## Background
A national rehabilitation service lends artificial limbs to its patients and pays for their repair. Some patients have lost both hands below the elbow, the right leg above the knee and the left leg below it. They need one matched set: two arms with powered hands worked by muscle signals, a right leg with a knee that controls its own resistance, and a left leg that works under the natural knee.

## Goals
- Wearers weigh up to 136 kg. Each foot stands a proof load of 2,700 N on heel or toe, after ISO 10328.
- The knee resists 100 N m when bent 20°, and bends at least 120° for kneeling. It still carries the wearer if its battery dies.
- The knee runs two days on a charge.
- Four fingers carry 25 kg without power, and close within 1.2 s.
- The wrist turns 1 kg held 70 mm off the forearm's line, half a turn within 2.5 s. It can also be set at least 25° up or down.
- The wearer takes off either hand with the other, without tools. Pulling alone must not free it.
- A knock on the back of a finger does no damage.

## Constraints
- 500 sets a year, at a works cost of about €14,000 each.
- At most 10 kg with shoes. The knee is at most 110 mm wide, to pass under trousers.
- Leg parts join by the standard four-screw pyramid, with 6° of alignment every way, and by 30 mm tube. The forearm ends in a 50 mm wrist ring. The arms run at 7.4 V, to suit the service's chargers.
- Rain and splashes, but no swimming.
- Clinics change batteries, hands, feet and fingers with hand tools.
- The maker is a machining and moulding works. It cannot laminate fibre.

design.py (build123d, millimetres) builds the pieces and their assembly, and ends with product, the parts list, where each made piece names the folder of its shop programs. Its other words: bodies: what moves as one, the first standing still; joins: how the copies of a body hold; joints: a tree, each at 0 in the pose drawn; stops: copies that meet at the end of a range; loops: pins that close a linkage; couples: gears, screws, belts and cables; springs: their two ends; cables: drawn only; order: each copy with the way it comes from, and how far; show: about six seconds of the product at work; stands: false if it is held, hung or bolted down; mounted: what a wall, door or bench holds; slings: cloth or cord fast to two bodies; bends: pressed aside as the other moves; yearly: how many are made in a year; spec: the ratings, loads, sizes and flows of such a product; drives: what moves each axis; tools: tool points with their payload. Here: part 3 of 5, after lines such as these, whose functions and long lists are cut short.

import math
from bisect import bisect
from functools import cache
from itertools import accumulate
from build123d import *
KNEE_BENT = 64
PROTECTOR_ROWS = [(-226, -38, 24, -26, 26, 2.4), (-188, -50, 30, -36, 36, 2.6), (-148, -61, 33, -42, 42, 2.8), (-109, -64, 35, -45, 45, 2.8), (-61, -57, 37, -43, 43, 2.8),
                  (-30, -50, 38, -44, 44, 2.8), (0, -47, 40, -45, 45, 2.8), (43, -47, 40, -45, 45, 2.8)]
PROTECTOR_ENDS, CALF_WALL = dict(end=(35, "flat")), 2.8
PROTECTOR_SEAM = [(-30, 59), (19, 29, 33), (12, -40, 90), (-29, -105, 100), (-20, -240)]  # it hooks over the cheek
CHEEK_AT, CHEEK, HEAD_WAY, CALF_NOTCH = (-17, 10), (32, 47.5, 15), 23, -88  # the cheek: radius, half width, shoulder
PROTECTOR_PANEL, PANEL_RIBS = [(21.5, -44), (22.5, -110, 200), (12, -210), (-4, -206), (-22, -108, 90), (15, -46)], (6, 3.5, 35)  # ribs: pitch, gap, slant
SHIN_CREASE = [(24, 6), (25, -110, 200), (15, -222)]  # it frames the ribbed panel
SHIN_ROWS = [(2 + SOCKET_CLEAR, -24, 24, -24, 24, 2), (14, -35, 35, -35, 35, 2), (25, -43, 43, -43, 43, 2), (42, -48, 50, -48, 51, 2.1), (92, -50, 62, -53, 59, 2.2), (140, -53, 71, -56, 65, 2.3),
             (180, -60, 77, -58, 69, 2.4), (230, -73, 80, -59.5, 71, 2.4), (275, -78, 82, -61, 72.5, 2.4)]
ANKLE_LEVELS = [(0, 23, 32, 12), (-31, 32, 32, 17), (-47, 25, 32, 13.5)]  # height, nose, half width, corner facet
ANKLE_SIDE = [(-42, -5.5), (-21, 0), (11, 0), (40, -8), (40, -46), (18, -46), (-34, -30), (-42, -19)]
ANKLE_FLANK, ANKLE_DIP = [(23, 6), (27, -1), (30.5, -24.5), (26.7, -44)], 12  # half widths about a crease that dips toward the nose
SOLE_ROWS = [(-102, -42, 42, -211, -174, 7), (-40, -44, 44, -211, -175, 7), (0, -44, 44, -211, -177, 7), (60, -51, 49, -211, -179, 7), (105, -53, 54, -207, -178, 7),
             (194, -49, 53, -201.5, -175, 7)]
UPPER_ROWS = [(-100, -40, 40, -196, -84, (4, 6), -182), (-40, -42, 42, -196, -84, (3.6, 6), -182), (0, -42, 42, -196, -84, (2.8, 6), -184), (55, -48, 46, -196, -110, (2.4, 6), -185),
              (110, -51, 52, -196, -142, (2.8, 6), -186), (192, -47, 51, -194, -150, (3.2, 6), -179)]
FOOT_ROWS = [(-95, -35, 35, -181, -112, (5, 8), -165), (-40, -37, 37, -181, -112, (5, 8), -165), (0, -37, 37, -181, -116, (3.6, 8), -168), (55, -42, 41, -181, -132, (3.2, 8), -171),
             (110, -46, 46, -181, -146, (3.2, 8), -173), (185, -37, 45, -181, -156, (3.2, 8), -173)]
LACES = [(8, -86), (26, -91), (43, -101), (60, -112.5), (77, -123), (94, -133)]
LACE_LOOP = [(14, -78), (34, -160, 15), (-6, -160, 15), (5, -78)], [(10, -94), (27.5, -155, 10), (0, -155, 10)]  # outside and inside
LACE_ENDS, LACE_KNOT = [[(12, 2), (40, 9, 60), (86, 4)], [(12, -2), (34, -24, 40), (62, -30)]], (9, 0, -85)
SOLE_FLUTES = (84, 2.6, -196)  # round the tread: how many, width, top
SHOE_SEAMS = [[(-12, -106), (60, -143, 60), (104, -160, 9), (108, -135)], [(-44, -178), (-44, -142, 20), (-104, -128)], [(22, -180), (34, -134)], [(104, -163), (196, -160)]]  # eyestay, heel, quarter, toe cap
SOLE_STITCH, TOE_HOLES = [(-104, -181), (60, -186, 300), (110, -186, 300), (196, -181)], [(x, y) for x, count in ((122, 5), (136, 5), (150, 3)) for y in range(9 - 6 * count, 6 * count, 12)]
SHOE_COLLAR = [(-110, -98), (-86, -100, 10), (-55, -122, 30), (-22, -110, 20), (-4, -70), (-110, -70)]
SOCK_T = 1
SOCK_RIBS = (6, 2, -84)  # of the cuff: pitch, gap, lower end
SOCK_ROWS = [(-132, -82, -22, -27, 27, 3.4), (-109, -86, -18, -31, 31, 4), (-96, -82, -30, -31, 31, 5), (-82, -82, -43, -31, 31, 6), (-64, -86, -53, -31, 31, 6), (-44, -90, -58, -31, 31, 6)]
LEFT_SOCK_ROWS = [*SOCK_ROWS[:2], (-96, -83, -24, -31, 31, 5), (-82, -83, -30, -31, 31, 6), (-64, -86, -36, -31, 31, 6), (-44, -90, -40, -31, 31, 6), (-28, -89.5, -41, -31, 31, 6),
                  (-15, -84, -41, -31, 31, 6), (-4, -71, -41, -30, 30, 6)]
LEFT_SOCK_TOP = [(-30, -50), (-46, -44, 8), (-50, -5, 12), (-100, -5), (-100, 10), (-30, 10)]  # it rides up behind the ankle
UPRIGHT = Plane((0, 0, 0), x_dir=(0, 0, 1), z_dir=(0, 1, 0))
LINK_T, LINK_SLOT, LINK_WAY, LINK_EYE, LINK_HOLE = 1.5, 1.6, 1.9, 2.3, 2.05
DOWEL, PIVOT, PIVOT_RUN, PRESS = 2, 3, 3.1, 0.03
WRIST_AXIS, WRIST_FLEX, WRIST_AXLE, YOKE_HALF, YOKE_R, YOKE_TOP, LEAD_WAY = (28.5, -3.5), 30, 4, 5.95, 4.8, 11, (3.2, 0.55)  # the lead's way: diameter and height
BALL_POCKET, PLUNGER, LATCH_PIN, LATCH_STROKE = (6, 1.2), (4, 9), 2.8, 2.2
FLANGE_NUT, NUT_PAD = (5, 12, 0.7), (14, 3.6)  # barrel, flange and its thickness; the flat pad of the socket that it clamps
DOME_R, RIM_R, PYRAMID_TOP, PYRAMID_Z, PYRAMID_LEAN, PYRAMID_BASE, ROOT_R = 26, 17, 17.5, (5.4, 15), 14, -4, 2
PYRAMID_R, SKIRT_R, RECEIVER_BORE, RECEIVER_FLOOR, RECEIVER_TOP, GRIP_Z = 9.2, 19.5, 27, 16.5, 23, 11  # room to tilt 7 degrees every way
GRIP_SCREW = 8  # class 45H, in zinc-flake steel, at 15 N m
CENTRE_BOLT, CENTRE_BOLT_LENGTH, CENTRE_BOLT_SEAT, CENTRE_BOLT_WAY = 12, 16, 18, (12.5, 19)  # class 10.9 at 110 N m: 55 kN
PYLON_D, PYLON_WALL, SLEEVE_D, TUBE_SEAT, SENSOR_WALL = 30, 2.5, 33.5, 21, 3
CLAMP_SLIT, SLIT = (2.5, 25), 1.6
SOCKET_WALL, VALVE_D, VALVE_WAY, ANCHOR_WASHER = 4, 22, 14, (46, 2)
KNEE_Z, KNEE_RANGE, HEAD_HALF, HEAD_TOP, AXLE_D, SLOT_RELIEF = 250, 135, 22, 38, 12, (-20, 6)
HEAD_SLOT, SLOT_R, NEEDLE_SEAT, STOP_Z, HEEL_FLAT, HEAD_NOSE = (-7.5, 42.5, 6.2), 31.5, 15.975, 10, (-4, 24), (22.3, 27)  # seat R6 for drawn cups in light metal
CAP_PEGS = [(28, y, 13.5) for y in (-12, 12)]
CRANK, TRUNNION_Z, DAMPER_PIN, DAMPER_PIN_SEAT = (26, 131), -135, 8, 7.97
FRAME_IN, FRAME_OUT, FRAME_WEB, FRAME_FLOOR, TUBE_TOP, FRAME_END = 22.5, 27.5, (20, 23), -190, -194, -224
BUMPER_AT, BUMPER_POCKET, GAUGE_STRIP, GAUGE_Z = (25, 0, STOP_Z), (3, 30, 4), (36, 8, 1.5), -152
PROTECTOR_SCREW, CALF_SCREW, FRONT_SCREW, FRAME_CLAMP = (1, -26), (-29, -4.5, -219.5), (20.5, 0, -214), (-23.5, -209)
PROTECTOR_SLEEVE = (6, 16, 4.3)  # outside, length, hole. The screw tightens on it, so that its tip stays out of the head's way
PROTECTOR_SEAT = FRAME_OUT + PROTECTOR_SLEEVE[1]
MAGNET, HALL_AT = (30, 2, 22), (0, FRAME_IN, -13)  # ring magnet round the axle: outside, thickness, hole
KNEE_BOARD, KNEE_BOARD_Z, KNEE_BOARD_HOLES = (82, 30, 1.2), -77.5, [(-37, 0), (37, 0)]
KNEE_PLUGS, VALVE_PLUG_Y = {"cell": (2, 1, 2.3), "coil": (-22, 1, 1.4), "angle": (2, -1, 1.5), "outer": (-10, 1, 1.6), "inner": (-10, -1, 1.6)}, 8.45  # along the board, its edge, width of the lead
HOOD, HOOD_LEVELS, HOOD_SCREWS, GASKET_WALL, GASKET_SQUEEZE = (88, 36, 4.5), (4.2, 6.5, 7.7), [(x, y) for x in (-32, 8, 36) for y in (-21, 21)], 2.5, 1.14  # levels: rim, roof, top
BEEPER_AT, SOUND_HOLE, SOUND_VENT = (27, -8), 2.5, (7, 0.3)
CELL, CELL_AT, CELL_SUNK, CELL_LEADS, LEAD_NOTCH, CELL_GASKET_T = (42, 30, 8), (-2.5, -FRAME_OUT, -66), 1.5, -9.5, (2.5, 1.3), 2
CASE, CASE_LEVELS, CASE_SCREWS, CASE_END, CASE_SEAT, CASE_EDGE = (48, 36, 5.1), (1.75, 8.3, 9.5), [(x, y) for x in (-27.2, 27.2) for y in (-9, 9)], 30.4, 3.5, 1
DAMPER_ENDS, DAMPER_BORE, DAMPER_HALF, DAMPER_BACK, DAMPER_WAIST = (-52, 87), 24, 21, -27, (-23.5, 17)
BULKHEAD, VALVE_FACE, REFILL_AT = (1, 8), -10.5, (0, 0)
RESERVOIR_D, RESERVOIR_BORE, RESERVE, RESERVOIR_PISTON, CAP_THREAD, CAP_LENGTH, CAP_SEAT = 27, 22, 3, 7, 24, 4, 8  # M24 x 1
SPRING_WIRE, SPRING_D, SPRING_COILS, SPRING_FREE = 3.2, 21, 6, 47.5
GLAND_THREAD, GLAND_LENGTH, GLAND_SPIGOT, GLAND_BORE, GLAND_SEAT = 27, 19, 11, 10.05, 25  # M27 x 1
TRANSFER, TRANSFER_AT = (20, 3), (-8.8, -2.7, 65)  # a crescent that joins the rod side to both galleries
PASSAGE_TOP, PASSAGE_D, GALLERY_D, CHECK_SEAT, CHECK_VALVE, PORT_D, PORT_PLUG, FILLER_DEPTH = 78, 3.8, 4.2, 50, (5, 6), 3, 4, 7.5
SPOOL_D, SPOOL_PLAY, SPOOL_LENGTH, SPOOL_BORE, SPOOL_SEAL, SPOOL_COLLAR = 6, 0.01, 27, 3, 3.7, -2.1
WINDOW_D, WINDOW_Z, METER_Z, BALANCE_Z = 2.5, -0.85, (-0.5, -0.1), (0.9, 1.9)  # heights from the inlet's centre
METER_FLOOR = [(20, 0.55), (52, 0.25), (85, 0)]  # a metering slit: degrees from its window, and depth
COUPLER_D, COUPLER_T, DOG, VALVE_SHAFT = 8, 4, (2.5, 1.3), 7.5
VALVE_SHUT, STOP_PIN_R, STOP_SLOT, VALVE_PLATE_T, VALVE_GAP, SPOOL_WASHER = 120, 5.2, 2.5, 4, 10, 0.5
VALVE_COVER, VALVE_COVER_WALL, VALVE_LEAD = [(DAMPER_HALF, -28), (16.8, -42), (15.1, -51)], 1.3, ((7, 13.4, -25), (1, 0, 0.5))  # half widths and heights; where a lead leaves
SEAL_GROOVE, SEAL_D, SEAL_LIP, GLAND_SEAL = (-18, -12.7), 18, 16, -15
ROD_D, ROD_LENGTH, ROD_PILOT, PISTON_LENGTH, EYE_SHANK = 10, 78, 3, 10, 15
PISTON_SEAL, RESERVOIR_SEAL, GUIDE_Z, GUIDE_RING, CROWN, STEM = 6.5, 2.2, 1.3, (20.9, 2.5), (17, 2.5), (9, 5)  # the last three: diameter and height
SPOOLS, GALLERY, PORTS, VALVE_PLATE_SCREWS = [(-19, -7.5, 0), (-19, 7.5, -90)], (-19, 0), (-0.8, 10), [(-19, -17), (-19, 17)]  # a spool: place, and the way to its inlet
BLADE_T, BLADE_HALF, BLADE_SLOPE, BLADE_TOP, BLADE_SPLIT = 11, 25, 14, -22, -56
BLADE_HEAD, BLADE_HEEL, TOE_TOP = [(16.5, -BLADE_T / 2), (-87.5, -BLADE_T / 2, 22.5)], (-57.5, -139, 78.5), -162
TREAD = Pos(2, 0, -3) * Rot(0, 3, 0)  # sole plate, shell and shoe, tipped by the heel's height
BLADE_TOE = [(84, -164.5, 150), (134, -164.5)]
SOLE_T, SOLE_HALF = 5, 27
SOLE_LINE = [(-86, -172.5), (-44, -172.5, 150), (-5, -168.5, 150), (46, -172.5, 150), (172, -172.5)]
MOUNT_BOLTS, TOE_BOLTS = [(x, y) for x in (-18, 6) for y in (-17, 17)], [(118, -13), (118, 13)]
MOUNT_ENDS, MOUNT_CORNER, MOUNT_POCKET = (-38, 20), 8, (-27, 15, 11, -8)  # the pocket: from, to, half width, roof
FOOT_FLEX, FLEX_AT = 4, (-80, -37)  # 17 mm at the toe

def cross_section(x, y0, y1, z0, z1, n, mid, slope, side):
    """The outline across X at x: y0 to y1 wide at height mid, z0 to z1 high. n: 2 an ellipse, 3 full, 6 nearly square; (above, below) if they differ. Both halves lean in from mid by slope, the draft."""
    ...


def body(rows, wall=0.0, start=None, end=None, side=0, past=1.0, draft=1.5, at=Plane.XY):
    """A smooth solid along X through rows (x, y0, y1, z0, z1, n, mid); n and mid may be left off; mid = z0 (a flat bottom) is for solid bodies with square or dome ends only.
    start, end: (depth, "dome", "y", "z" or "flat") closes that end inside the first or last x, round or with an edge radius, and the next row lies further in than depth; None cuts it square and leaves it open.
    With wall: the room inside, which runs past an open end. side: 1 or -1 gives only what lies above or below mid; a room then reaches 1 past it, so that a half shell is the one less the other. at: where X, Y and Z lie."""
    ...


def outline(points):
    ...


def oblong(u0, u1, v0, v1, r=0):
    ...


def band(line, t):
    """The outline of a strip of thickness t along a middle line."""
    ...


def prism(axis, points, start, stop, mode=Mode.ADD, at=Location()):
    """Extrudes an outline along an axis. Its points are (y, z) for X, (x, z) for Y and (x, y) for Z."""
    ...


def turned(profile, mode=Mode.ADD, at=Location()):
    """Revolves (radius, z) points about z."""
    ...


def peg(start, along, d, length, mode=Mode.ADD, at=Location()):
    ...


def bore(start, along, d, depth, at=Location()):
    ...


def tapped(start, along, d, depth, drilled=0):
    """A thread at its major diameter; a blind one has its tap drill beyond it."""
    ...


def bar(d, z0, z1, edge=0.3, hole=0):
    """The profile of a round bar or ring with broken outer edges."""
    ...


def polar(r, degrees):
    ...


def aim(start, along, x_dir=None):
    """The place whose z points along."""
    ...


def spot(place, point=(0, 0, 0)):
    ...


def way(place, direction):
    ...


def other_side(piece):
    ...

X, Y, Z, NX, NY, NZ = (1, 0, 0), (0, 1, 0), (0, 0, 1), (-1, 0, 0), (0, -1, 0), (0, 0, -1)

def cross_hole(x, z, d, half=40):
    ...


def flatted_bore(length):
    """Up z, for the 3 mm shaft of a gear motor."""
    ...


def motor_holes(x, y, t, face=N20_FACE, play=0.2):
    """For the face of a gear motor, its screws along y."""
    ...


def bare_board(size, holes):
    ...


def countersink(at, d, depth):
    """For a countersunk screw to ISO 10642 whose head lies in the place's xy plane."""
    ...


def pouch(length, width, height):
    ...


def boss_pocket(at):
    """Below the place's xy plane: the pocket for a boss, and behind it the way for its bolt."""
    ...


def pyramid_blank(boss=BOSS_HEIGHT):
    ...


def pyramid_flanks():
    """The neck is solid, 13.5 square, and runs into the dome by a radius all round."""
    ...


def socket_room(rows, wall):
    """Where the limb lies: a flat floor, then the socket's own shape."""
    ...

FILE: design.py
def make_air_valve():
    with BuildPart() as valve:
        turned([(0, -3.5), (VALVE_D / 2, -3.5), (VALVE_D / 2, 0), (16, 0), (16, 4, 1.5), (11.5, 4), (11.5, 2), (9, 2), (9, 7, 1.5), (4, 7), (4, 8.5, 1), (0, 8.5)])
    return valve.part


LINER_BEARS = 142  # up to this height it fills the socket
LINER_SECTIONS = [((1, 1, 34), 0, 31, 31), ((3, 2.5, 62), 0, 44, 44), ((6, 3, 93), 0, 50, 50), ((9, 4, 124), 0, 53, 53), ((11, 5, 156), 10, 56, 56), ((11, 6, 188), 28, 60, 56),
                  ((0, 6, 213), 48, 62, 53), ((-25, 6, 227), 68, 66, 55), ((-62, 13, 224), 82, 76, 67), ((-104, 24, 219), 86, 89, 79)]


def oval(a, b, z):
    return UPRIGHT * cross_section(z, -a, a, -b, b, 2, 0, 0.01, 0)


def make_liner():
    room = socket_room(SHIN_ROWS, SOCKET_WALL - 0.4)
    with BuildPart() as cushion:  # it bears on floor and wall all over, and holds the suction
        add(room)
        prism("Z", oblong(-90, 90, -90, 90), 0, LINER_BEARS, Mode.INTERSECT)
    with BuildPart() as liner:
        add(cushion.part)
        for wall, mode in ((0, Mode.ADD), (3, Mode.SUBTRACT)):
            lift = {0: wall, len(LINER_SECTIONS) - 1: 0.3 * wall}
            add(Solid.make_loft([Pos(*centre) * Rot(0, -lean, 0) * oval(depth - wall, width - wall, lift.get(k, 0))
                                 for k, (centre, lean, depth, width) in enumerate(LINER_SECTIONS)]), mode=mode)
    return liner.part


MAGNET_PLACE, HOOD_PLACE, CASE_PLACE = aim((0, HEAD_HALF, 0), NY), aim((FRAME_WEB[1], 0, KNEE_BOARD_Z), X, Z), aim(CELL_AT, NY, Z)


def case_plan(size, inset=0):
    length, width, r = size
    return oblong(inset - length / 2, length / 2 - inset, inset - width / 2, width / 2 - inset, r - inset)


def make_knee_head():
    """Its nose lands on the frame's ledge when the knee is straight, and its heel on the back of that ledge when it is fully bent."""
    heel = [(*spot(Rot(0, KNEE_RANGE, 0), (FRAME_WEB[0], 0, -down))[::2], r) for down, r in zip(HEEL_FLAT, (20, 3))]
    with BuildPart() as head:
        prism("Y", [(-20, HEAD_TOP, 1), (20, HEAD_TOP, 1), (20, 24, 7), (28, 17, 2), (28, STOP_Z, 1), (17, STOP_Z, 5.5), (17, -17, 16.9), *heel, (-26, 24, 9), (-20, 30, 7)], -HEAD_HALF, HEAD_HALF)
        prism("Y", [(-60, HEAD_SLOT[1]), (*HEAD_SLOT[:2], SLOT_R), (HEAD_SLOT[0], -30), (-60, -30)], -HEAD_SLOT[2], HEAD_SLOT[2], Mode.SUBTRACT)  # the rod swings here
        prism("Z", oblong(*SLOT_RELIEF, -HEAD_SLOT[2], HEAD_SLOT[2], 6), -30, HEAD_TOP - CENTRE_BOLT_SEAT, Mode.SUBTRACT)  # it joins that slot to the bolt's way
        cross_hole(0, 0, NEEDLE_SEAT)
        cross_hole(*polar(*CRANK), DAMPER_PIN_SEAT)
        boss_pocket(Pos(0, 0, HEAD_TOP))
        turned(oblong(MAGNET[2] / 2 - 0.1, MAGNET[0] / 2 + 0.1, 0, MAGNET[1]), Mode.SUBTRACT, MAGNET_PLACE)
        with BuildSketch(Plane.XY.offset(HEAD_NOSE[1])):  # its top is round in front, like the cover's opening
            add(outline(oblong(0, 30, -30, 30)))
            Circle(HEAD_NOSE[0], mode=Mode.SUBTRACT)
        extrude(amount=HEAD_TOP, mode=Mode.SUBTRACT)
        for start in CAP_PEGS:
            bore(start, NX, 4, 6)
    return head.part


def make_knee_cap():
    """It turns with the head and fills the cover's opening as the knee bends."""
    r, top = HEAD_NOSE
    with BuildPart() as cap:
        turned([(32, -HEAD_HALF), (33.6, -HEAD_HALF), (40.8, 0, 68), (33.6, HEAD_HALF), (32, HEAD_HALF), (36, 0, 68)], at=Rot(90, 0, 0))
        prism("Y", [(6, top + 0.3), (20.6, top + 0.3), (20.6, -12), (40, -12), (40, 40), (6, 40)], -25, 25, Mode.INTERSECT)
        prism("Y", oblong(20, 28.1, 9, 20), -25, 25, Mode.SUBTRACT)
        bore((0, 0, 0), Z, 2 * r + 0.6, 50)
        prism("Y", [(28, 10.5), (33, 10.5), (30.5, 16.4), (28, 16.4)], -16, 16)
        for start in CAP_PEGS:
            peg(start, NX, 3.8, 5)
    return cap.part


def make_knee_frame():
    back, front = FRAME_WEB
    with BuildPart() as frame:
        prism("Y", [(-16, 16, 15), (11, 16, 7), (17.5, 6.5, 6.5), (23, STOP_Z), (28, STOP_Z, 0.5), (28, -24, 3), (front, -30, 6.5), (front, -128, 20), (20.5, -150, 20), (20.5, TUBE_TOP),
                    (-20.5, TUBE_TOP), (-20.5, -30, 30)], -FRAME_OUT, FRAME_OUT)
        prism("X", [(-FRAME_OUT, 20), (-FRAME_OUT, -162, 20), (-20.5, TUBE_TOP), (20.5, TUBE_TOP), (FRAME_OUT, -162, 20), (FRAME_OUT, 20)], -40, 40, Mode.INTERSECT)
        channel = lambda top: [(-FRAME_IN, *top), (-FRAME_IN, -163, 20), (-16.5, FRAME_FLOOR, 6.5), (16.5, FRAME_FLOOR, 6.5), (FRAME_IN, -163, 20), (FRAME_IN, *top)]
        prism("X", channel((20,)), -40, back, Mode.SUBTRACT)
        prism("X", channel((-122, 6.5)), 0, 40, Mode.SUBTRACT)
        prism("Y", oblong(-11, 11, -118, -96, 8), -40, 40, Mode.SUBTRACT)
        # Clamp for the 30 mm tube
        peg((0, 0, TUBE_TOP), NZ, 41, TUBE_TOP - FRAME_END)
        prism("Z", [(-12, -16.62), (-20, -9, 5.5), (-29, -9, 2), (-29, 9, 2), (-20, 9, 5.5), (-12, 16.62)], FRAME_END, TUBE_TOP)
        bore((0, 0, TUBE_TOP), NZ, PYLON_D, 40)
        bore((0, 0, TUBE_TOP), Z, PYLON_D - 4, 8)
        prism("Y", oblong(-30, -14, FRAME_END, FRAME_FLOOR + 1), -SLIT / 2, SLIT / 2, Mode.SUBTRACT)
        x, z = FRAME_CLAMP
        bore((x, 0, z), Y, 5.5, 20)
        bore((x, 8, z), Y, 9, 20)
        tapped((x, 0, z), NY, 5, 20)
        cross_hole(0, 0, AXLE_D)
        cross_hole(0, TRUNNION_Z, 10)
        cross_hole(*PROTECTOR_SCREW, 4)
        bore(HALL_AT, Y, 6.1, 5)
        tapped(CALF_SCREW, X, 3, 7, 9)
        tapped(FRONT_SCREW, NX, 3, 6)
        with BuildSketch(Plane(BUMPER_AT)):
            SlotOverall(BUMPER_POCKET[1], BUMPER_POCKET[0], rotation=90)
        extrude(amount=-BUMPER_POCKET[2], mode=Mode.SUBTRACT)
        for u, y in KNEE_BOARD_HOLES + HOOD_SCREWS:
            tapped((front, y, KNEE_BOARD_Z + u), NX, 2, 3)
        prism("Z", case_plan(CASE, GASKET_WALL), -CELL_SUNK, 0, Mode.SUBTRACT, CASE_PLACE)
        for x, y in CASE_SCREWS:
            tapped(spot(CASE_PLACE, (x, y, 0)), Y, 2, FRAME_OUT - FRAME_IN)
    return frame.part


def knee_axle_blank():
    with BuildPart() as axle:
        turned(bar(AXLE_D, -FRAME_OUT, FRAME_OUT, 0.6))
    return axle.part


def make_knee_axle():
    """As long as the fork is wide, so that its screws don't draw the cheeks in."""
    with BuildPart() as axle:
        add(knee_axle_blank())
        for s in (1, -1):
            tapped((0, 0, s * FRAME_OUT), (0, 0, -s), 6, 12, 15)
    return axle.part


def make_extension_bumper():
    """It stands 1 proud and cushions the last two degrees; then it lies in its pocket, and metal carries the load."""
    width, length, depth = BUMPER_POCKET
    with BuildPart() as bumper:
        with BuildSketch(Plane.XY.offset(-depth)):
            SlotOverall(length - 8, width + 0.2, rotation=90)
        extrude(amount=depth + 1)
    return bumper.part


SPOOL_PLACES = [Pos(x, y, VALVE_FACE) * Rot(0, 0, turn) for x, y, turn in SPOOLS]

# Cross-drillings, with their depths: both spools to the reservoir, cylinder to flexion spool, gallery to extension spool
PORT_PLACES = [*((aim((DAMPER_BACK, y, PORTS[0]), X), 21.5) for _, y, _ in SPOOLS), (aim((DAMPER_BACK, SPOOLS[0][1], PORTS[1]), X), 20), (aim((GALLERY[0], DAMPER_HALF, PORTS[1]), NY), DAMPER_HALF)]
# Cones of 30 degrees that lead the O-rings in: wide diameter, its height, and the way in
LEAD_INS = [(GLAND_THREAD - 1, DAMPER_ENDS[1] - 11, -1), (GLAND_SEAT, TRANSFER_AT[2] - 0.5, -1), (CAP_THREAD - 1, DAMPER_ENDS[0] + CAP_SEAT, 1)]


def damper_plan(back, inset=0):
    side = [(back + inset, DAMPER_HALF - inset, 2 - inset), (7 - inset / 2, DAMPER_HALF - inset, 3 - inset), (16.5 - inset, 9 - inset / 3, 8 - inset)]
    return [(x, -y, r) for x, y, r in side] + side[::-1]


def make_damper_body():
    """Bending drives the oil through the flexion spool, and on through a check valve to the rod side; what the rod displaces goes to the reservoir.
    Stretching drives it down the gallery and through the extension spool to the reservoir, and a check valve in the bulkhead refills the cylinder."""
    (low, high), (check_d, check_length) = DAMPER_ENDS, CHECK_VALVE
    with BuildPart() as damper:
        for back, start, stop in ((DAMPER_BACK, VALVE_FACE, DAMPER_WAIST[1]), (*DAMPER_WAIST, high)):
            prism("Z", damper_plan(back), start, stop)
        prism("Y", oblong(-30, -14.5, PASSAGE_TOP, high), -30, 30, Mode.SUBTRACT)  # clears the socket's adapter when kneeling
        peg((0, 0, low), Z, RESERVOIR_D, VALVE_FACE - low)
        bore((0, 0, high), NZ, DAMPER_BORE, high - BULKHEAD[1])
        bore((0, 0, low), Z, RESERVOIR_BORE, BULKHEAD[0] - low)
        for d, z, inward in LEAD_INS:
            mouth, tip = low if inward > 0 else high, z + inward * 0.5 / math.tan(math.radians(30))
            turned([(0, mouth), (d / 2, mouth), (d / 2, z), (d / 2 - 0.5, tip), (0, tip)], Mode.SUBTRACT)
        bore((0, 0, high), NZ, GLAND_THREAD, GLAND_LENGTH - GLAND_SPIGOT)
        bore((0, 0, low), Z, CAP_THREAD, CAP_LENGTH + 1.5)
        bore(TRANSFER_AT, Z, *TRANSFER)
        for (x, y), start, seat, top in ((SPOOLS[0][:2], PORTS[1], CHECK_SEAT, PASSAGE_TOP), (REFILL_AT, BULKHEAD[0], BULKHEAD[1] - check_length, BULKHEAD[1])):
            bore((x, y, start), Z, PASSAGE_D, seat - start)
            bore((x, y, seat), Z, check_d, top - seat)
        tapped((*SPOOLS[0][:2], PASSAGE_TOP), NZ, 6, FILLER_DEPTH)
        bore((*GALLERY, VALVE_FACE), Z, GALLERY_D, PASSAGE_TOP - VALVE_FACE)
        tapped((*GALLERY, PASSAGE_TOP), NZ, 5, FILLER_DEPTH)
        tapped((*GALLERY, VALVE_FACE), Z, 5, FILLER_DEPTH)
        for at in SPOOL_PLACES:
            turned([(0, 0), (SPOOL_D / 2 + 0.3, 0), (SPOOL_D / 2, 0.3), (SPOOL_D / 2, SPOOL_LENGTH + 2), (0, SPOOL_LENGTH + 2 + 0.3 * SPOOL_D)], Mode.SUBTRACT, at)
            bore((-STOP_PIN_R, 0, 0), Z, DOWEL, 4, at)
        for at, depth in PORT_PLACES:
            bore((0, 0, 0), Z, PORT_D, depth, at)
            bore((0, 0, 0), Z, PORT_PLUG, PORT_PLUG, at)
        for x, y in VALVE_PLATE_SCREWS:
            tapped((x, y, VALVE_FACE), Z, 2.5, 7, 9)
        for s in (1, -1):
            bore((0, s * DAMPER_HALF, 0), (0, -s, 0), DAMPER_PIN_SEAT, 7.5)
    return damper.part


def damper_gland_blank():
    r, spigot, (low, high) = GLAND_THREAD / 2, GLAND_SEAT / 2 - 0.03, SEAL_GROOVE
    with BuildPart() as gland:
        turned([(GLAND_BORE / 2, 0), (r - 0.7, 0), (r, -0.7), (r, GLAND_SPIGOT - GLAND_LENGTH), (spigot, GLAND_SPIGOT - GLAND_LENGTH),
                (spigot, GLAND_SEAL + 1), (11.3, GLAND_SEAL + 1), (11.3, GLAND_SEAL - 1), (spigot, GLAND_SEAL - 1),
                (spigot, 0.8 - GLAND_LENGTH), (spigot - 0.4, -GLAND_LENGTH), (SEAL_LIP / 2, -GLAND_LENGTH), (SEAL_LIP / 2, low), (SEAL_D / 2, low), (SEAL_D / 2, high), (GLAND_BORE / 2, high)])
    return gland.part


def make_damper_gland():
    with BuildPart() as gland:
        add(damper_gland_blank())
        for y in (-9, 9):  # for a pin spanner
            bore((0, y, 0), NZ, 3, 4)
    return gland.part


def make_damper_piston():
    root, width = GUIDE_RING
    with BuildPart() as piston:
        turned(bar(DAMPER_BORE - 0.16, 0, PISTON_LENGTH, 0.5, 6))
        turned(oblong(10.25, 13, PISTON_SEAL - 1.4, PISTON_SEAL + 1.4), Mode.SUBTRACT)
        turned(oblong(root / 2, 13, GUIDE_Z, GUIDE_Z + width), Mode.SUBTRACT)
        bore((0, 0, PISTON_LENGTH), NZ, ROD_D + 0.02, ROD_PILOT)
    return piston.part


def make_guide_ring():
    root, width = GUIDE_RING
    with BuildPart() as ring:
        turned(oblong(root / 2, DAMPER_BORE / 2 - 0.02, 0, width - 0.1))
        prism("Z", oblong(0, DAMPER_BORE, -0.75, 0.75), 0, width, Mode.SUBTRACT)
    return ring.part


def reservoir_piston_blank():
    r, (crown_d, crown), (stem_d, stem) = RESERVOIR_BORE / 2 - 0.04, CROWN, STEM
    skirt = RESERVOIR_PISTON - crown
    with BuildPart() as piston:
        turned([(0, -stem), (stem_d / 2, -stem), (stem_d / 2, 0), (r - 0.3, 0), (r, 0.3), (r, skirt - 0.3), (r - 0.3, skirt), (crown_d / 2, skirt), (crown_d / 2, RESERVOIR_PISTON), (0, RESERVOIR_PISTON)])
        turned(oblong(9.75, 12, RESERVOIR_SEAL - 1, RESERVOIR_SEAL + 1), Mode.SUBTRACT)
    return piston.part


def make_reservoir_piston():
    """While the damper is filled and plugged, a rod in its stem holds it off the bulkhead by the reserve. Its narrow crown never covers the spools' outlets."""
    with BuildPart() as piston:
        add(reservoir_piston_blank())
        tapped((0, 0, -STEM[1]), Z, 4, 6, 8)
    return piston.part


def reservoir_cap_blank():
    with BuildPart() as cap:
        turned(bar(CAP_THREAD, 0, CAP_LENGTH, 0.6, 5))  # its hole vents the spring's room
    return cap.part


def make_reservoir_cap():
    with BuildPart() as cap:
        add(reservoir_cap_blank())
        for y in (-5.5, 5.5):  # for a pin spanner
            bore((0, y, 0), Z, 3, CAP_LENGTH)
    return cap.part


def damper_reach(bent):
    x, z = polar(CRANK[0], CRANK[1] + bent)
    return math.hypot(x, z - TRUNNION_Z), math.degrees(math.atan2(x, z - TRUNNION_Z))


def spring_length(bent):
    straight = BULKHEAD[0] - RESERVE - RESERVOIR_PISTON - CAP_LENGTH - DAMPER_ENDS[0]
    return straight - (damper_reach(0)[0] - damper_reach(bent)[0]) * (ROD_D / RESERVOIR_BORE) ** 2


def make_assist_spring():
    """32 N/mm. It keeps the oil at 7 to 15 bar, which pushes the rod out with 55 to 120 N and straightens the knee."""
    return make_round(SPRING_D, spring_length(KNEE_BENT), SPRING_D - 2 * SPRING_WIRE)


def damper_rod_blank():
    r = ROD_D / 2
    with BuildPart() as rod:
        turned([(0, 0), (r - 0.3, 0), (r, 0.3), (r, ROD_LENGTH - 2.5), (r - 0.7, ROD_LENGTH), (0, ROD_LENGTH)])  # a cone leads it through the seal
    return rod.part


def make_damper_rod():
    with BuildPart() as rod:
        add(damper_rod_blank())
        tapped((0, 0, 0), Z, 6, 12, 15)
        tapped((0, 0, ROD_LENGTH), NZ, 6, 12, 15)
    return rod.part


def make_rod_eye():
    with BuildPart() as eye:
        prism("Y", [(-7.5, 7.5, 7.4), (7.5, 7.5, 7.4), (7.5, -3, 7), (5, -EYE_SHANK), (-5, -EYE_SHANK), (-7.5, -3, 7)], -6, 6)
        cross_hole(0, 0, 10)
        tapped((0, 0, -EYE_SHANK), Z, 6, EYE_SHANK)
    return eye.part


SPOOL_NECK, SPOOL_INLET = (z - VALVE_FACE for z in PORTS)
METER_ARC = [polar(SPOOL_D / 2 - depth, -degrees) for degrees, depth in METER_FLOOR]
VALVE_HUB = VALVE_GAP + SPOOL_COLLAR - COUPLER_T - SPOOL_WASHER
STOP_INSET = math.degrees((STOP_SLOT - DOWEL) / 2 / STOP_PIN_R)
STOP_ARC = (180 - VALVE_SHUT + STOP_INSET, 180 - STOP_INSET)


def valve_spool_blank(stock=0):
    r, end, floor = (SPOOL_D - SPOOL_PLAY) / 2 + stock, SPOOL_COLLAR - DOG[1], SPOOL_NECK - PORT_D / 2
    with BuildPart() as spool:
        turned([(0, end), (COUPLER_D / 2, end), (COUPLER_D / 2, SPOOL_COLLAR), (5.8, SPOOL_COLLAR), (5.8, -0.1), (r, -0.1), (r, SPOOL_LENGTH - 0.3 - stock), (r - 0.3 - stock, SPOOL_LENGTH),
                (SPOOL_BORE / 2, SPOOL_LENGTH), (SPOOL_BORE / 2, floor), (0, floor)])
        turned(oblong(2.2, 4, SPOOL_SEAL - 0.7, SPOOL_SEAL + 0.7), Mode.SUBTRACT)
        turned(oblong(2.3, 4, SPOOL_NECK - 2, SPOOL_NECK + 2), Mode.SUBTRACT)
        turned(oblong(2.4, 4, *BALANCE_Z), Mode.SUBTRACT, Pos(0, 0, SPOOL_INLET))
    return spool.part


def leave_dog(at):
    """Of the round that stands on the place's xy plane, only a ridge along x stays."""
    width, height = DOG
    for s in (1, -1):
        prism("Z", oblong(-COUPLER_D, COUPLER_D, s * (width / 2 - 0.01), s * COUPLER_D), 0, height, Mode.SUBTRACT, at)


def make_valve_spool():
    """Hardened, and ground to its hard-anodised, honed bore. Oil enters its hollow by two opposed windows and leaves at the neck; a ring groove leads the working pressure
    round to the far end of the inlet's drilling, so that it has no side load. The windows close over the first 50 degrees, for the swing. Two tapering slits then meter the stance:
    0.4 mm2 at 55 degrees, 0.2 at 80, 0.1 at 96, none from 115. Under 100 N m the knee yields by 4 degrees a second less for each degree. A pin in the collar's slot stops it at both ends."""
    with BuildPart() as spool:
        add(valve_spool_blank())
        bore((-SPOOL_D, 0, SPOOL_INLET + WINDOW_Z), X, WINDOW_D, 2 * SPOOL_D)
        bore((-SPOOL_D, 0, SPOOL_NECK), X, WINDOW_D, 2 * SPOOL_D)
        with BuildSketch(Plane.XY.offset(SPOOL_INLET + METER_Z[0])):
            for turn in (0, 180):
                with BuildLine(Plane.XY.rotated((0, 0, turn))):
                    ThreePointArc(*METER_ARC)
                    Polyline(METER_ARC[-1], (1, -SPOOL_D), (SPOOL_D, -1), METER_ARC[0])
                make_face()
        extrude(amount=METER_Z[1] - METER_Z[0], dir=Z, mode=Mode.SUBTRACT)
        leave_dog(aim((0, 0, SPOOL_COLLAR), NZ, X))
        with BuildSketch():
            SlotArc(Edge.make_circle(STOP_PIN_R, start_angle=STOP_ARC[0], end_angle=STOP_ARC[1]), STOP_SLOT)
        extrude(amount=SPOOL_COLLAR - DOG[1], mode=Mode.SUBTRACT)
    return spool.part


def make_coupler_disc():
    """The middle of an Oldham coupling: the motor may stand 0.5 off the spool's axis."""
    width, depth = DOG[0], DOG[1] + 0.2
    with BuildPart() as disc:
        peg((0, 0, 0), Z, COUPLER_D, COUPLER_T)
        prism("X", oblong(-width / 2, width / 2, COUPLER_T - depth, COUPLER_T), -COUPLER_D, COUPLER_D, Mode.SUBTRACT)
        prism("Y", oblong(-width / 2, width / 2, 0, depth), -COUPLER_D, COUPLER_D, Mode.SUBTRACT)
    return disc.part


def valve_hub_blank():
    top = VALVE_HUB + DOG[1]
    with BuildPart() as hub:
        turned([(0, 0), (2.7, 0), (2.7, 1.1), (COUPLER_D / 2, 1.1), (COUPLER_D / 2, top), (0, top)])  # its foot passes between the motor's screws
    return hub.part


def make_valve_hub():
    with BuildPart() as hub:
        add(valve_hub_blank())
        leave_dog(aim((0, 0, VALVE_HUB), Z, Y))
        flatted_bore(VALVE_HUB + DOG[1])
    return hub.part


def make_valve_motor_plate():
    """It also takes the reservoir's thrust on the spools, up to 50 N each, through the couplings and PTFE washers."""
    with BuildPart() as plate:
        prism("Z", oblong(-24, -14, -19.5, 19.5, 2), 0, VALVE_PLATE_T)
        for x, y, _ in SPOOLS:
            motor_holes(x, y, VALVE_PLATE_T)
        for x, y in VALVE_PLATE_SCREWS:
            bore((x, y, 0), Z, 2.7, VALVE_PLATE_T)
    return plate.part


def valve_cover_form(inset):
    (wide, shoulder), (waist, middle), (narrow, floor) = VALVE_COVER
    side = [(wide + 1, VALVE_FACE + inset), (wide + 1 - inset, shoulder + 3), (waist - inset, middle), (narrow - inset, floor + inset, 3 - inset)]
    with BuildPart() as form:
        prism("Z", damper_plan(DAMPER_BACK, inset), floor, 0)
        prism("X", side + [(-y, *rest) for y, *rest in side[::-1]], -30, 30, Mode.INTERSECT)
        prism("Y", [(-30, -30), (-24.6 + inset, floor + inset, 2.8 - inset), (20, floor + inset), (20, 0), (-30, 0)], -30, 30, Mode.INTERSECT, Pos(-0.4, 0, 0))
    return form.part


def make_valve_cover():
    """It shuts in both valve motors and their couplings. Its rim is bedded in silicone on the damper's face, its floor round the reservoir, and each lead in its hole."""
    outside, room, (start, along) = valve_cover_form(0), valve_cover_form(VALVE_COVER_WALL), VALVE_LEAD
    with BuildPart() as cover:
        add(outside)
        add(room, mode=Mode.SUBTRACT)
        bore((0, 0, DAMPER_ENDS[0]), Z, RESERVOIR_D + 0.3, 5)
        for s in (1, -1):
            bore((start[0], s * start[1], start[2]), along, 2.4, 12)
    return cover.part


def make_knee_board():
    return bare_board(KNEE_BOARD, KNEE_BOARD_HOLES)


def make_cell_pad():
    return pouch(*CELL[:2], 1)


def make_gauge_strip():
    return pouch(*GAUGE_STRIP)


def make_knee_battery():
    return pouch(*CELL)


def gasket(size, rim, leads):
    """A rubber wall, squeezed by an eighth. Each lead, (x, y, width), lies in a notch of its own width, bedded in butyl putty, which never sets."""
    with BuildPart() as wall:
        extrude(outline(case_plan(size)), amount=rim * GASKET_SQUEEZE, taper=1)
        extrude(outline(case_plan(size, GASKET_WALL)), amount=rim * GASKET_SQUEEZE, taper=-1, mode=Mode.SUBTRACT)
        for x, y, width in leads:
            prism("X", oblong(-width / 2, width / 2, rim - (width if width <= 2 else width / 2), 2 * rim, 0.5), -4, 4, Mode.SUBTRACT, Pos(x, y) * Rot(0, 0, 90 * (abs(y) == size[1] / 2)))
    return wall.part


def make_hood_gasket():
    sides = [(x, edge * HOOD[1] / 2, width) for x, edge, width in KNEE_PLUGS.values()]
    return gasket(HOOD, HOOD_LEVELS[0], sides + [(-HOOD[0] / 2, s * VALVE_PLUG_Y, 2) for s in (1, -1)])


def make_board_hood():
    """With the frame's web and its gasket it shuts in the board and all its plugs. Six feet set the squeeze."""
    (rim, roof, top), half = HOOD_LEVELS, HOOD[1] / 2
    with BuildPart() as hood:
        prism("Z", case_plan(HOOD), rim, top)
        chamfer(hood.edges().group_by(Axis.Z)[-1], 2)
        prism("Z", case_plan(HOOD, GASKET_WALL), rim, roof, Mode.SUBTRACT)
        bore((*BEEPER_AT, roof), Z, SOUND_HOLE, top - roof)
        for x, y in HOOD_SCREWS:
            foot = [(half + 0.3, 0), (half + 6.2, 0), (half + 6.2, 3), (half, top - 1.8), (half - 1, top - 1.8), (half - 1, rim), (half + 0.3, rim)]
            prism("X", [(math.copysign(v, y), z) for v, z in foot], x - 4, x + 4)
            bore((x, y, 0), Z, 2.4, top)
            prism("Z", oblong(x - 2.2, x + 2.2, *(math.copysign(v, y) for v in (abs(y) - 2.2, half + 9)), 2.1), 2, top, Mode.SUBTRACT)
    return hood.part


def make_cell_gasket():
    """Silicone sheet, squeezed by an eighth."""
    with BuildPart() as frame:
        prism("Z", case_plan(CASE), 0, CELL_GASKET_T)
        prism("Z", case_plan(CASE, GASKET_WALL), 0, CELL_GASKET_T, Mode.SUBTRACT)
    return frame.part


def make_cell_case():
    """It stands on the frame by its two ends and clears the cell by 0.8, so that a fall on the flank passes the cell by."""
    rim, roof, top = CASE_LEVELS
    with BuildPart() as case:
        prism("Z", case_plan((2 * CASE_END, *CASE[1:])), 0, top)
        chamfer(case.edges().group_by(Axis.Z)[-1], CASE_EDGE)
        prism("Z", oblong(-CASE[0] / 2 - 0.3, CASE[0] / 2 + 0.3, -CASE[1], CASE[1]), 0, rim, Mode.SUBTRACT)
        prism("Z", case_plan(CASE, GASKET_WALL), rim, roof, Mode.SUBTRACT)
        prism("Y", oblong(CELL_LEADS - LEAD_NOTCH[0] / 2, CELL_LEADS + LEAD_NOTCH[0] / 2, rim, rim + LEAD_NOTCH[1]), -CASE[1], 0, Mode.SUBTRACT)  # both leads lie here, bedded in butyl putty
        for x, y in CASE_SCREWS:
            bore((x, y, 0), Z, 2.2, top)
            bore((x, y, top), NZ, 4.2, top - CASE_SEAT)
    return case.part


def protector_form(wall=0):
    return body(PROTECTOR_ROWS, wall, at=UPRIGHT, draft=0, **PROTECTOR_ENDS)


def head_way():
    """The head and the socket's adapter swing in a slot with round ends."""
    prism("Z", oblong(-90, HEAD_WAY, -HEAD_WAY, HEAD_WAY, HEAD_WAY - 0.1), 0, 60, Mode.SUBTRACT)
    prism("X", oblong(-HEAD_WAY, HEAD_WAY, CALF_NOTCH, 40, HEAD_WAY - 0.1), -90, -20, Mode.SUBTRACT)


def make_shin_protector():
    (x, z), (pitch, gap, slant) = PROTECTOR_SCREW, PANEL_RIBS
    with BuildPart() as grooves:  # a ribbed panel on each flank
        with BuildSketch(Plane.XZ):
            with Locations(*[(0, height) for height in range(-205, -45, pitch)]):
                Rectangle(80, gap * math.cos(math.radians(slant)), rotation=-slant)
            add(outline(PROTECTOR_PANEL), mode=Mode.INTERSECT)
            add(outline(band(SHIN_CREASE, 1.2)))
        extrude(amount=50, both=True)
        add(protector_form(0.7), mode=Mode.SUBTRACT)
    with BuildPart() as shell:
        add(protector_form())
        add(protector_form(2.5), mode=Mode.SUBTRACT)
        head_way()
        prism("Y", [*PROTECTOR_SEAM, (60, -240), (60, 59)], -60, 60, Mode.INTERSECT)
        add(grooves.part, mode=Mode.SUBTRACT)
        for s in (1, -1):
            prism("Z", [(x - 6, s * FRAME_OUT), (20, s * FRAME_OUT), (20, s * 38.5), (15, s * 40.5), (15, s * (FRAME_OUT + 3)), (x - 6, s * (FRAME_OUT + 3))], z - 6, z + 6)
        cross_hole(x, z, PROTECTOR_SLEEVE[0])
        # A pillar for the lower screw, hollowed to sit on the frame's round clamp
        peg((18, 0, FRONT_SCREW[2]), X, 9, 7)
        bore((0, 0, FRAME_END - 5), Z, 2 * FRONT_SCREW[0], 40)
        bore(FRONT_SCREW, X, 3.4, 20)
        bore((FRONT_SCREW[0] + 3.5, 0, FRONT_SCREW[2]), X, 6.2, 20)
    return shell.part


COIL_PLACE = Pos(-42, 0, -194) * Rot(0, 74, 0)
CALF_SIDE = [*[(x - 0.05, *rest) for x, *rest in PROTECTOR_SEAM], (-90, -240), (-90, 59)]


def calf_form(wall=0):
    """The cover's body with the round cheeks that flank the joint."""
    r, half, shoulder = (size - wall for size in CHEEK)
    with BuildPart() as form:
        add(protector_form(wall))
        turned([(0, -half), (r, -half, shoulder), (r, half, shoulder), (0, half)], at=across(*CHEEK_AT))
    return form.part


def make_calf_protector():
    """It is soft, so that the socket folds it in when the wearer kneels."""
    outside, room, (x, z), hole = calf_form(), calf_form(CALF_WALL), PROTECTOR_SCREW, PROTECTOR_SLEEVE[0]
    with BuildPart() as shell:
        add(outside)
        add(room, mode=Mode.SUBTRACT)
        head_way()
        prism("Y", CALF_SIDE, -60, 60, Mode.INTERSECT)
        for s in (1, -1):
            turned([(hole / 2, FRAME_OUT + 3), (7, FRAME_OUT + 3), (7, 45.5, 1), (4.2, 45.5), (4.2, PROTECTOR_SEAT), (hole / 2, PROTECTOR_SEAT)], at=aim((x, 0, z), (0, s, 0)))
            bore((x, s * PROTECTOR_SEAT, z), (0, s, 0), 8.4, 5)
        cross_hole(x, z, hole, 50)
        peg((0, 0, 0), NZ, 22, 5, at=COIL_PLACE)
        peg(CALF_SCREW, NX, 9, 9.2)
        bore(CALF_SCREW, NX, 3.4, 20)
        bore(Vector(CALF_SCREW) - (4, 0, 0), NX, 6.2, 20)
    return shell.part


# ---- Feet. Blade and sole plate are carbon springs of this design. The shop cannot laminate, so a composites works makes them to these sizes
BLADE_SEAT = Pos(0, 0, BLADE_TOP) * Rot(0, BLADE_SLOPE, 0)


def foot_mount_blank(stock=0):
    """As cast, without its pocket; stock: what dome and post have over their size."""
    back, nose = MOUNT_ENDS
    low = lambda x: (x, BLADE_TOP - x * math.tan(math.radians(BLADE_SLOPE)))
    with BuildPart() as blank:
        prism("Y", [(nose, PYRAMID_BASE), (-24, PYRAMID_BASE, 10), (back, -8, 2), (*low(back), 1), (*low(nose), 1)], -BLADE_HALF, BLADE_HALF)
        prism("Z", oblong(back - 10, nose, -BLADE_HALF, BLADE_HALF, MOUNT_CORNER), -40, 0, Mode.INTERSECT)
        add(pyramid_blank(boss=0))
        if stock:
            turned([(0, PYRAMID_Z[1] + stock), (PYRAMID_R + stock, PYRAMID_Z[1] + stock), (PYRAMID_R + stock, PYRAMID_Z[0] + stock), (RIM_R - 2, 2 + stock), (SKIRT_R, -1.4), (SKIRT_R, PYRAMID_BASE), (0, PYRAMID_BASE)])
    return blank.part


def foot_mount_pocket():
    start, stop, half, roof = MOUNT_POCKET
    with BuildPart() as pocket:
        prism("Z", oblong(start, stop, -half, half, 7), -40, roof)
    return pocket.part


def make_foot_mount():
    """One piece with its pyramid, so that no joint lies between it and the blade's four bolts."""
    blank, pocket = foot_mount_blank(), foot_mount_pocket()
    with BuildPart() as mount:
        add(blank)
        pyramid_flanks()
        add(pocket, mode=Mode.SUBTRACT)
        for x, y in MOUNT_BOLTS:
            tapped(spot(BLADE_SEAT, (x, y, 0)), way(BLADE_SEAT, Z), 6, *((11, 13) if x > 0 else (20,)))
    return mount.part


def ankle_outside():
    """Flat facets that meet in a crease across the nose and along both flanks."""
    with BuildPart() as outside:
        for z, nose, half, facet in ANKLE_LEVELS:
            with BuildSketch(Plane.XY.offset(z)):
                add(outline([(-50, -half), (nose - facet, -half), (nose, facet - half), (nose, half - facet), (nose - facet, half), (-50, half)]))
        loft(ruled=True)
        prism("Y", ANKLE_SIDE, -40, 40, Mode.INTERSECT)
        prism("X", ANKLE_FLANK + [(-y, z) for y, z in ANKLE_FLANK[::-1]], -60, 60, Mode.INTERSECT, Rot(0, ANKLE_DIP, 0))
    return outside.part


def make_ankle_cover():
    outside = ankle_outside()
    with BuildPart() as cover:
        add(outside)
        prism("Y", [(-50, -11), (-24, PYRAMID_BASE), (0, PYRAMID_BASE), (0, -60), (-50, -60)], -BLADE_HALF - 0.2, BLADE_HALF + 0.2, Mode.SUBTRACT)
        prism("Z", oblong(-20, MOUNT_ENDS[1] + 0.2, -BLADE_HALF - 0.2, BLADE_HALF + 0.2, MOUNT_CORNER - 2), -60, PYRAMID_BASE, Mode.SUBTRACT)
        turned([(0, PYRAMID_BASE), (SKIRT_R + 0.3, PYRAMID_BASE), (SKIRT_R + 2.3, 1), (0, 1)], Mode.SUBTRACT)  # the receiver tilts here
    return cover.part


def blade_outline():
    head, toe = ([(*spot(frame, (x, 0, z))[::2], *r) for x, z, *r in line] for frame, line in ((BLADE_SEAT, BLADE_HEAD), (TREAD, BLADE_TOE)))
    return band([*head, BLADE_HEEL, *toe], BLADE_T)


@cache
def whole_blade():
    with BuildPart() as blade:
        prism("Y", blade_outline(), -BLADE_HALF, BLADE_HALF)
        prism("Y", [(10, -143), (93, TOE_TOP, 100), (140, TOE_TOP), (140, -143)], -30, 30, Mode.SUBTRACT, TREAD)  # it tapers to the toe
        prism("Y", oblong(-100, BLADE_SPLIT, -150, 10), -SLIT / 2, SLIT / 2, Mode.SUBTRACT)  # the split lets the foot roll
        for x, y in MOUNT_BOLTS:
            bore((x, y, 1), NZ, 6.6, BLADE_T + 2, BLADE_SEAT)
        for x, y in TOE_BOLTS:
            bore((x, y, BLADE_TOE[1][1] - BLADE_T), Z, 6.6, 2 * BLADE_T, TREAD)
    return blade.part


def blade_portion(mode):
    """The blade is one laminate."""
    whole, (x, z) = whole_blade(), FLEX_AT
    with BuildPart() as portion:
        add(whole)
        with BuildSketch(Plane.XZ):
            add(outline([(-100, z), (x + 20, z), (x + 20, -60), (40, -60), (40, 10), (-100, 10)]))
            with Locations(FLEX_AT):
                Circle(0.7 * BLADE_T, mode=Mode.SUBTRACT)
        extrude(amount=BLADE_HALF + 1, both=True, mode=mode)
    return portion.part


def make_foot_blade_head():
    return blade_portion(Mode.INTERSECT)


def make_foot_blade():
    return blade_portion(Mode.SUBTRACT)


def make_sole_plate():
    with BuildPart() as plate:
        prism("Y", band(SOLE_LINE, SOLE_T), -SOLE_HALF, SOLE_HALF)
        prism("Z", oblong(SOLE_LINE[0][0], SOLE_LINE[-1][0], -SOLE_HALF, SOLE_HALF, 26), -190, -150, Mode.INTERSECT)
        for x, y in TOE_BOLTS:
            countersink(aim((x, y, SOLE_LINE[-1][1] - SOLE_T / 2), NZ), 6, 8)
    return plate.part


def make_heel_bumper():
    with BuildPart() as bumper:
        prism("Y", [(-76, -170), (-52, -170), (-22, -153, 3), (-19, -144), (-35, -135), (-47, -124)], -16, 16)
        prism("Y", blade_outline(), -20, 20, Mode.SUBTRACT, TREAD.inverse())
        cross_hole(-50, -152, 14)
    return bumper.part


@cache
def foot_form(wall=0):
    return body(FOOT_ROWS, wall, start=(33, "z"), end=(42, "z"), draft=0)


@cache
def make_right_foot_shell():
    with BuildPart() as room:
        prism("Y", [(-90, -175), (176, -175), (176, -169), (138, -160), (126, -154.4), (70, -152), (10, -134), (-14, -100), (-80, -100), (-80, -150), (-90, -165)], -30, 30)
        prism("Z", oblong(SOLE_LINE[0][0] + 1, SOLE_LINE[-1][0] - 1, 1 - SOLE_HALF, SOLE_HALF - 1, 25), -190, -90, Mode.INTERSECT)  # it grips the sole plate
    with BuildPart() as shell:
        add(foot_form(SOCK_T))
        add(room.part, mode=Mode.SUBTRACT)
    return shell.part


def make_left_foot_shell():
    return other_side(make_right_foot_shell())


def worn_sock(rows, top=None):
    pitch, gap, low = SOCK_RIBS
    with BuildPart() as ribs:
        with BuildSketch(Plane.YZ):
            with Locations((0, low / 2)), GridLocations(pitch, 1, 9, 1):
                Rectangle(gap, -low)
        extrude(amount=-100)
        for x in range(-72, rows[3][2] - 10, pitch):
            for s in (1, -1):
                prism("Y", band([(x, low), (x - 11, rows[-1][0] + 4)], gap), s * 28, s * 35)
        add(body(rows, 0.7, at=UPRIGHT, draft=0), mode=Mode.SUBTRACT)
    with BuildPart() as sock:
        add(body(rows, at=UPRIGHT, draft=0))
        add(ribs.part, mode=Mode.SUBTRACT)
        add(TREAD * foot_form())
        add(body(rows, 2, at=UPRIGHT, draft=0), mode=Mode.SUBTRACT)
        add(TREAD * foot_form(SOCK_T), mode=Mode.SUBTRACT)
        if top:
            prism("Y", top, -40, 40, Mode.SUBTRACT)
    return sock.part


def make_right_sock():
    return worn_sock(SOCK_ROWS)


def make_left_sock():
    return other_side(worn_sock(LEFT_SOCK_ROWS, LEFT_SOCK_TOP))


@cache
def make_right_sneaker():
    upper = lambda wall=0: body(UPPER_ROWS, wall, start=(38, "z"), end=(48, "z"), draft=0)
    sole = lambda wall=0: body(SOLE_ROWS, wall, start=(40, "z"), end=(50, "z"), draft=0)
    with BuildPart() as seams:
        with BuildSketch(Plane.XZ):
            for line in SHOE_SEAMS:
                add(outline(band(line, 1.4)))
            with Locations(*[(x - 8, z - 15) for x, z in LACES]):
                Circle(2)
        extrude(amount=60, both=True)
        for x, y in TOE_HOLES:
            peg((x, y, -158), Z, 2.5, 30)
        add(upper(0.8), mode=Mode.SUBTRACT)
    with BuildPart() as stitch:
        prism("Y", band(SOLE_STITCH, 1.4), -60, 60)
        add(sole(0.8), mode=Mode.SUBTRACT)
    with BuildPart() as bow:
        prism("Y", LACE_LOOP[0], -60, 60)
        prism("Y", LACE_LOOP[1], -60, 60, Mode.SUBTRACT)
        for line in LACE_ENDS:
            prism("Z", band(line, 5), -135, -70)
        add(upper(-3), mode=Mode.INTERSECT)
    count, width, top = SOLE_FLUTES
    with BuildPart() as tread:
        add(sole())
        welt = section(section_by=Plane.XY.offset(top), mode=Mode.PRIVATE).wire()
        with BuildSketch(Plane.XY.offset(top)):
            with Locations(*[tuple(welt @ ((k + 0.5) / count))[:2] for k in range(count)]):
                Circle(width / 2)
        extrude(amount=-20, mode=Mode.SUBTRACT)
    with BuildPart() as shoe:
        add(upper())
        add(seams.part, mode=Mode.SUBTRACT)
        prism("Y", SHOE_COLLAR, -60, 60, Mode.SUBTRACT)
        add(tread.part)
        add(stitch.part, mode=Mode.SUBTRACT)
        for x, z in LACES:
            prism("X", [(-21, -11), (-19, -3), (0, 5, 40), (19, -3), (21, -11)], -3, 3, at=Pos(x, 0, z) * Rot(0, 27, 0))
        add(bow.part)
        turned([(0, -4), (6, -4), (6, 6, 4), (0, 6)], at=Pos(*LACE_KNOT))
        prism("Z", oblong(-90, -10, -33.5, 33.5, 22), -135, -60, Mode.SUBTRACT)
        add(foot_form(), mode=Mode.SUBTRACT)
    return shoe.part


def make_left_sneaker():
    return other_side(make_right_sneaker())


# ---- Standard parts
HEADS = {"ISO4762": {2: (3.8, 2), 2.5: (4.5, 2.5), 3: (5.5, 3), 5: (8.5, 5), 12: (18, 12)}, "ISO7380": {3: (5.7, 1.65), 4: (7.6, 2.2), 6: (10.5, 3.3)},
         "ISO7045": {1.6: (3.2, 1.3), 2: (4, 1.6)}, "TAPPING": {2.2: (4.2, 1.8)}}

def make_screw(standard, d, length):
    r = d / 2
    with BuildPart() as screw:
        if standard == "ISO4026":
            top, head = 0, [(r, 0)]
        elif standard == "ISO10642":
            top, head = 0, [(r, -0.62 * d), (1.12 * d, 0)]
        else:
            across, top = HEADS[standard][d]
            head = [(r, 0), (across / 2, 0), (across / 2, top, top * (0.1 if standard == "ISO4762" else 0.7))]
        turned([(0, -length), (0.82 * r, -length), (r, 0.18 * r - length), *head, (0, top)])
        with BuildSketch(Plane.XY.offset(top)):
            RegularPolygon(d * (0.25 if standard == "ISO4026" else 0.33), 6, major_radius=False)
        extrude(amount=-0.4 * d, mode=Mode.SUBTRACT)
    return screw.part


def make_round(d, length, hole=0, edge=0):
    """Bushes, spacers, washers, bearing rings and other plain round parts, standing on z = 0."""
    with BuildPart() as part:
        turned(bar(d, 0, length, edge, hole) if edge else oblong(hole / 2, d / 2, 0, length))
    return part.part


def make_dowel(d, length):
    return make_round(d + 0.01, length, 0, 0.2)  # m6


def make_pull_dowel(d, length):
    plain = make_dowel(d, length)
    with BuildPart() as dowel:
        add(plain)
        bore((0, 0, length), NZ, 3.3, 5)
    return dowel.part


def make_link_pin(d, length):
    """Its knurl holds it; the links turn on its plain length, in grease."""
    r, knurl = d / 2, length - min(2.5, 0.3 * length)
    with BuildPart() as pin:
        turned([(0, 0), (r - 0.2, 0), (r, 0.2), (r, knurl), (r + 0.04, knurl + 0.2), (r + 0.04, length), (0, length)])
    return pin.part


def make_nut(d, flats, height):
    with BuildPart() as nut:
        with BuildSketch():
            RegularPolygon(flats / 2, 6, major_radius=False)
        extrude(amount=height)
        turned(bar(1.2 * flats, 0, height, 1.1, d), Mode.INTERSECT)
    return nut.part


def make_latch_plunger():
    d, length = PLUNGER
    with BuildPart() as sleeve:
        turned(bar(d + 0.04, -length, 0, 0.2))
        bore((0, 0, 0), NZ, LATCH_PIN + 0.06, length - 3)
    return sleeve.part


def make_latch_pin():
    foot = LATCH_STROKE + 3 - PLUNGER[1]
    with BuildPart() as pin:
        turned([(0, foot), (LATCH_PIN / 2, foot), (LATCH_PIN / 2, LATCH_STROKE, 0.6), (0, LATCH_STROKE)])
    return pin.part


def make_ball(d):
    with BuildPart() as ball:
        Sphere(d / 2)
    return ball.part


def make_o_ring(hole, cord):
    with BuildPart() as ring:
        Torus((hole + cord) / 2, cord / 2)
    return ring.part


def make_insert():
    (barrel, flange, t), length = FLANGE_NUT, NUT_PAD[1]
    with BuildPart() as insert:
        turned([(1.5, 0), (barrel / 2 + 0.05, 0), (barrel / 2 + 0.05, -length), (flange / 2, -length), (flange / 2 - 1, -length - t), (1.5, -length - t)])
    return insert.part


# ---- Putting together: each copy's place, body, joins and step. Every thread in metal goes in with medium thread locker
PLACES, BODIES, BOUGHT = {}, {"wearer": []}, {}
JOINS, JOINTS, LOOPS, COUPLES, DRIVES, STOPS, SPRINGS, BENDS, SLINGS, CABLES, TOOLS, ORDER = ([] for _ in range(12))
FLIP = Rot(180, 0, 0)
PIN_KINDS = [("Link pin", "pin, knurled at one end"), ("Pull dowel", "dowel pin m6, tapped M4 for a puller")]
SCREW_NAMES = {"ISO4762": "Cap screw M", "ISO7380": "Button screw M", "ISO7045": "Pan screw M", "ISO10642": "Countersunk screw M", "ISO4026": "Set screw M", "TAPPING": "Tapping screw "}


def copy_of(piece, place, on):
    PLACES.setdefault(piece, []).append(place)
    name = f"{piece}-{len(PLACES[piece])}"
    BODIES.setdefault(on, []).append(name)
    return name


class Group:
    """Pieces that are put together aside. Directions are given in the piece's own coordinates."""

    def __init__(self, name):
        self.name, self.steps = name, []

    def step(self, names, direction, travel):
        self.steps.append({"put": names, "from": direction, "travel": travel} if self.steps else {"put": names})

    def put(self, piece, place, on, come=Z, travel=30, **joins):
        name = copy_of(piece, place, on)
        self.step([name], way(place, come), travel)
        JOINS.extend([name, other, how] for how, other in joins.items())
        return name

    def pair(self, fixed, moving, come=NZ, travel=30):
        """The two parts of a bought unit, each as (piece, place, body)."""
        names = [copy_of(*fixed), copy_of(*moving)]
        self.step(names, way(fixed[1], come), travel)
        return names

    def screw(self, standard, d, length, place, on):
        piece = f"{SCREW_NAMES[standard]}{d}x{length}"
        finish = "zinc steel" if d in (CENTRE_BOLT, GRIP_SCREW) else "blackened steel" if standard in ("ISO10642", "ISO7380") else "stainless steel"
        BOUGHT[piece] = {"bought": f"{standard} {'' if standard == 'TAPPING' else 'M'}{d}x{length}", "finish": finish}
        return self.put(piece, place, on, Z, length + 12)

    def dowel(self, d, length, place, on, into, come=Z, how="press"):
        """Its middle lies at the place."""
        kind, what = PIN_KINDS[d > WRIST_AXLE] if how == "press" else ("Dowel", "dowel pin ISO 8734")
        piece = f"{kind} {d}x{length}"
        BOUGHT[piece] = {"bought": f"hardened stainless {what}, {d} x {length}", "material": "stainless steel 420", "finish": "stainless steel", "grams": round(0.006 * d * d * length, 2)}
        return self.put(piece, place * Pos(0, 0, -length / 2), on, come, length + 10, **{how: into})

    def take(self, group, direction=Z, travel=40):
        ORDER.append({"group": group.name, "steps": group.steps})
        self.step(["@" + group.name], direction, travel)


def hinge(name, on, moves, place, axis=Z, **more):
    JOINTS.append({"name": name, "type": "hinge", "on": on, "moves": moves, "at": spot(place), "axis": way(place, axis), **more})


def cable(d, *stretches, finish="black rubber"):
    """Each stretch is a body, a frame and points in that frame."""
    points = [(on, Vector(spot(place, p))) for on, place, *rest in stretches for p in rest]
    runs = [(b[1] - a[1]).normalized() for a, b in zip(points, points[1:])]
    CABLES.append({"d": d, "finish": finish, "through": [[on, tuple(p), tuple((runs[max(k - 1, 0)] + runs[min(k, len(runs) - 1)]).normalized())] for k, (on, p) in enumerate(points)]})


def across(x, z, y=0, side=1):
    return aim((x, side * y, z), (0, side, 0))


def link_place(a, b, y=0):
    return aim((a[0], y + LINK_T / 2, a[1]), NY, (b[0] - a[0], 0, b[1] - a[1]))
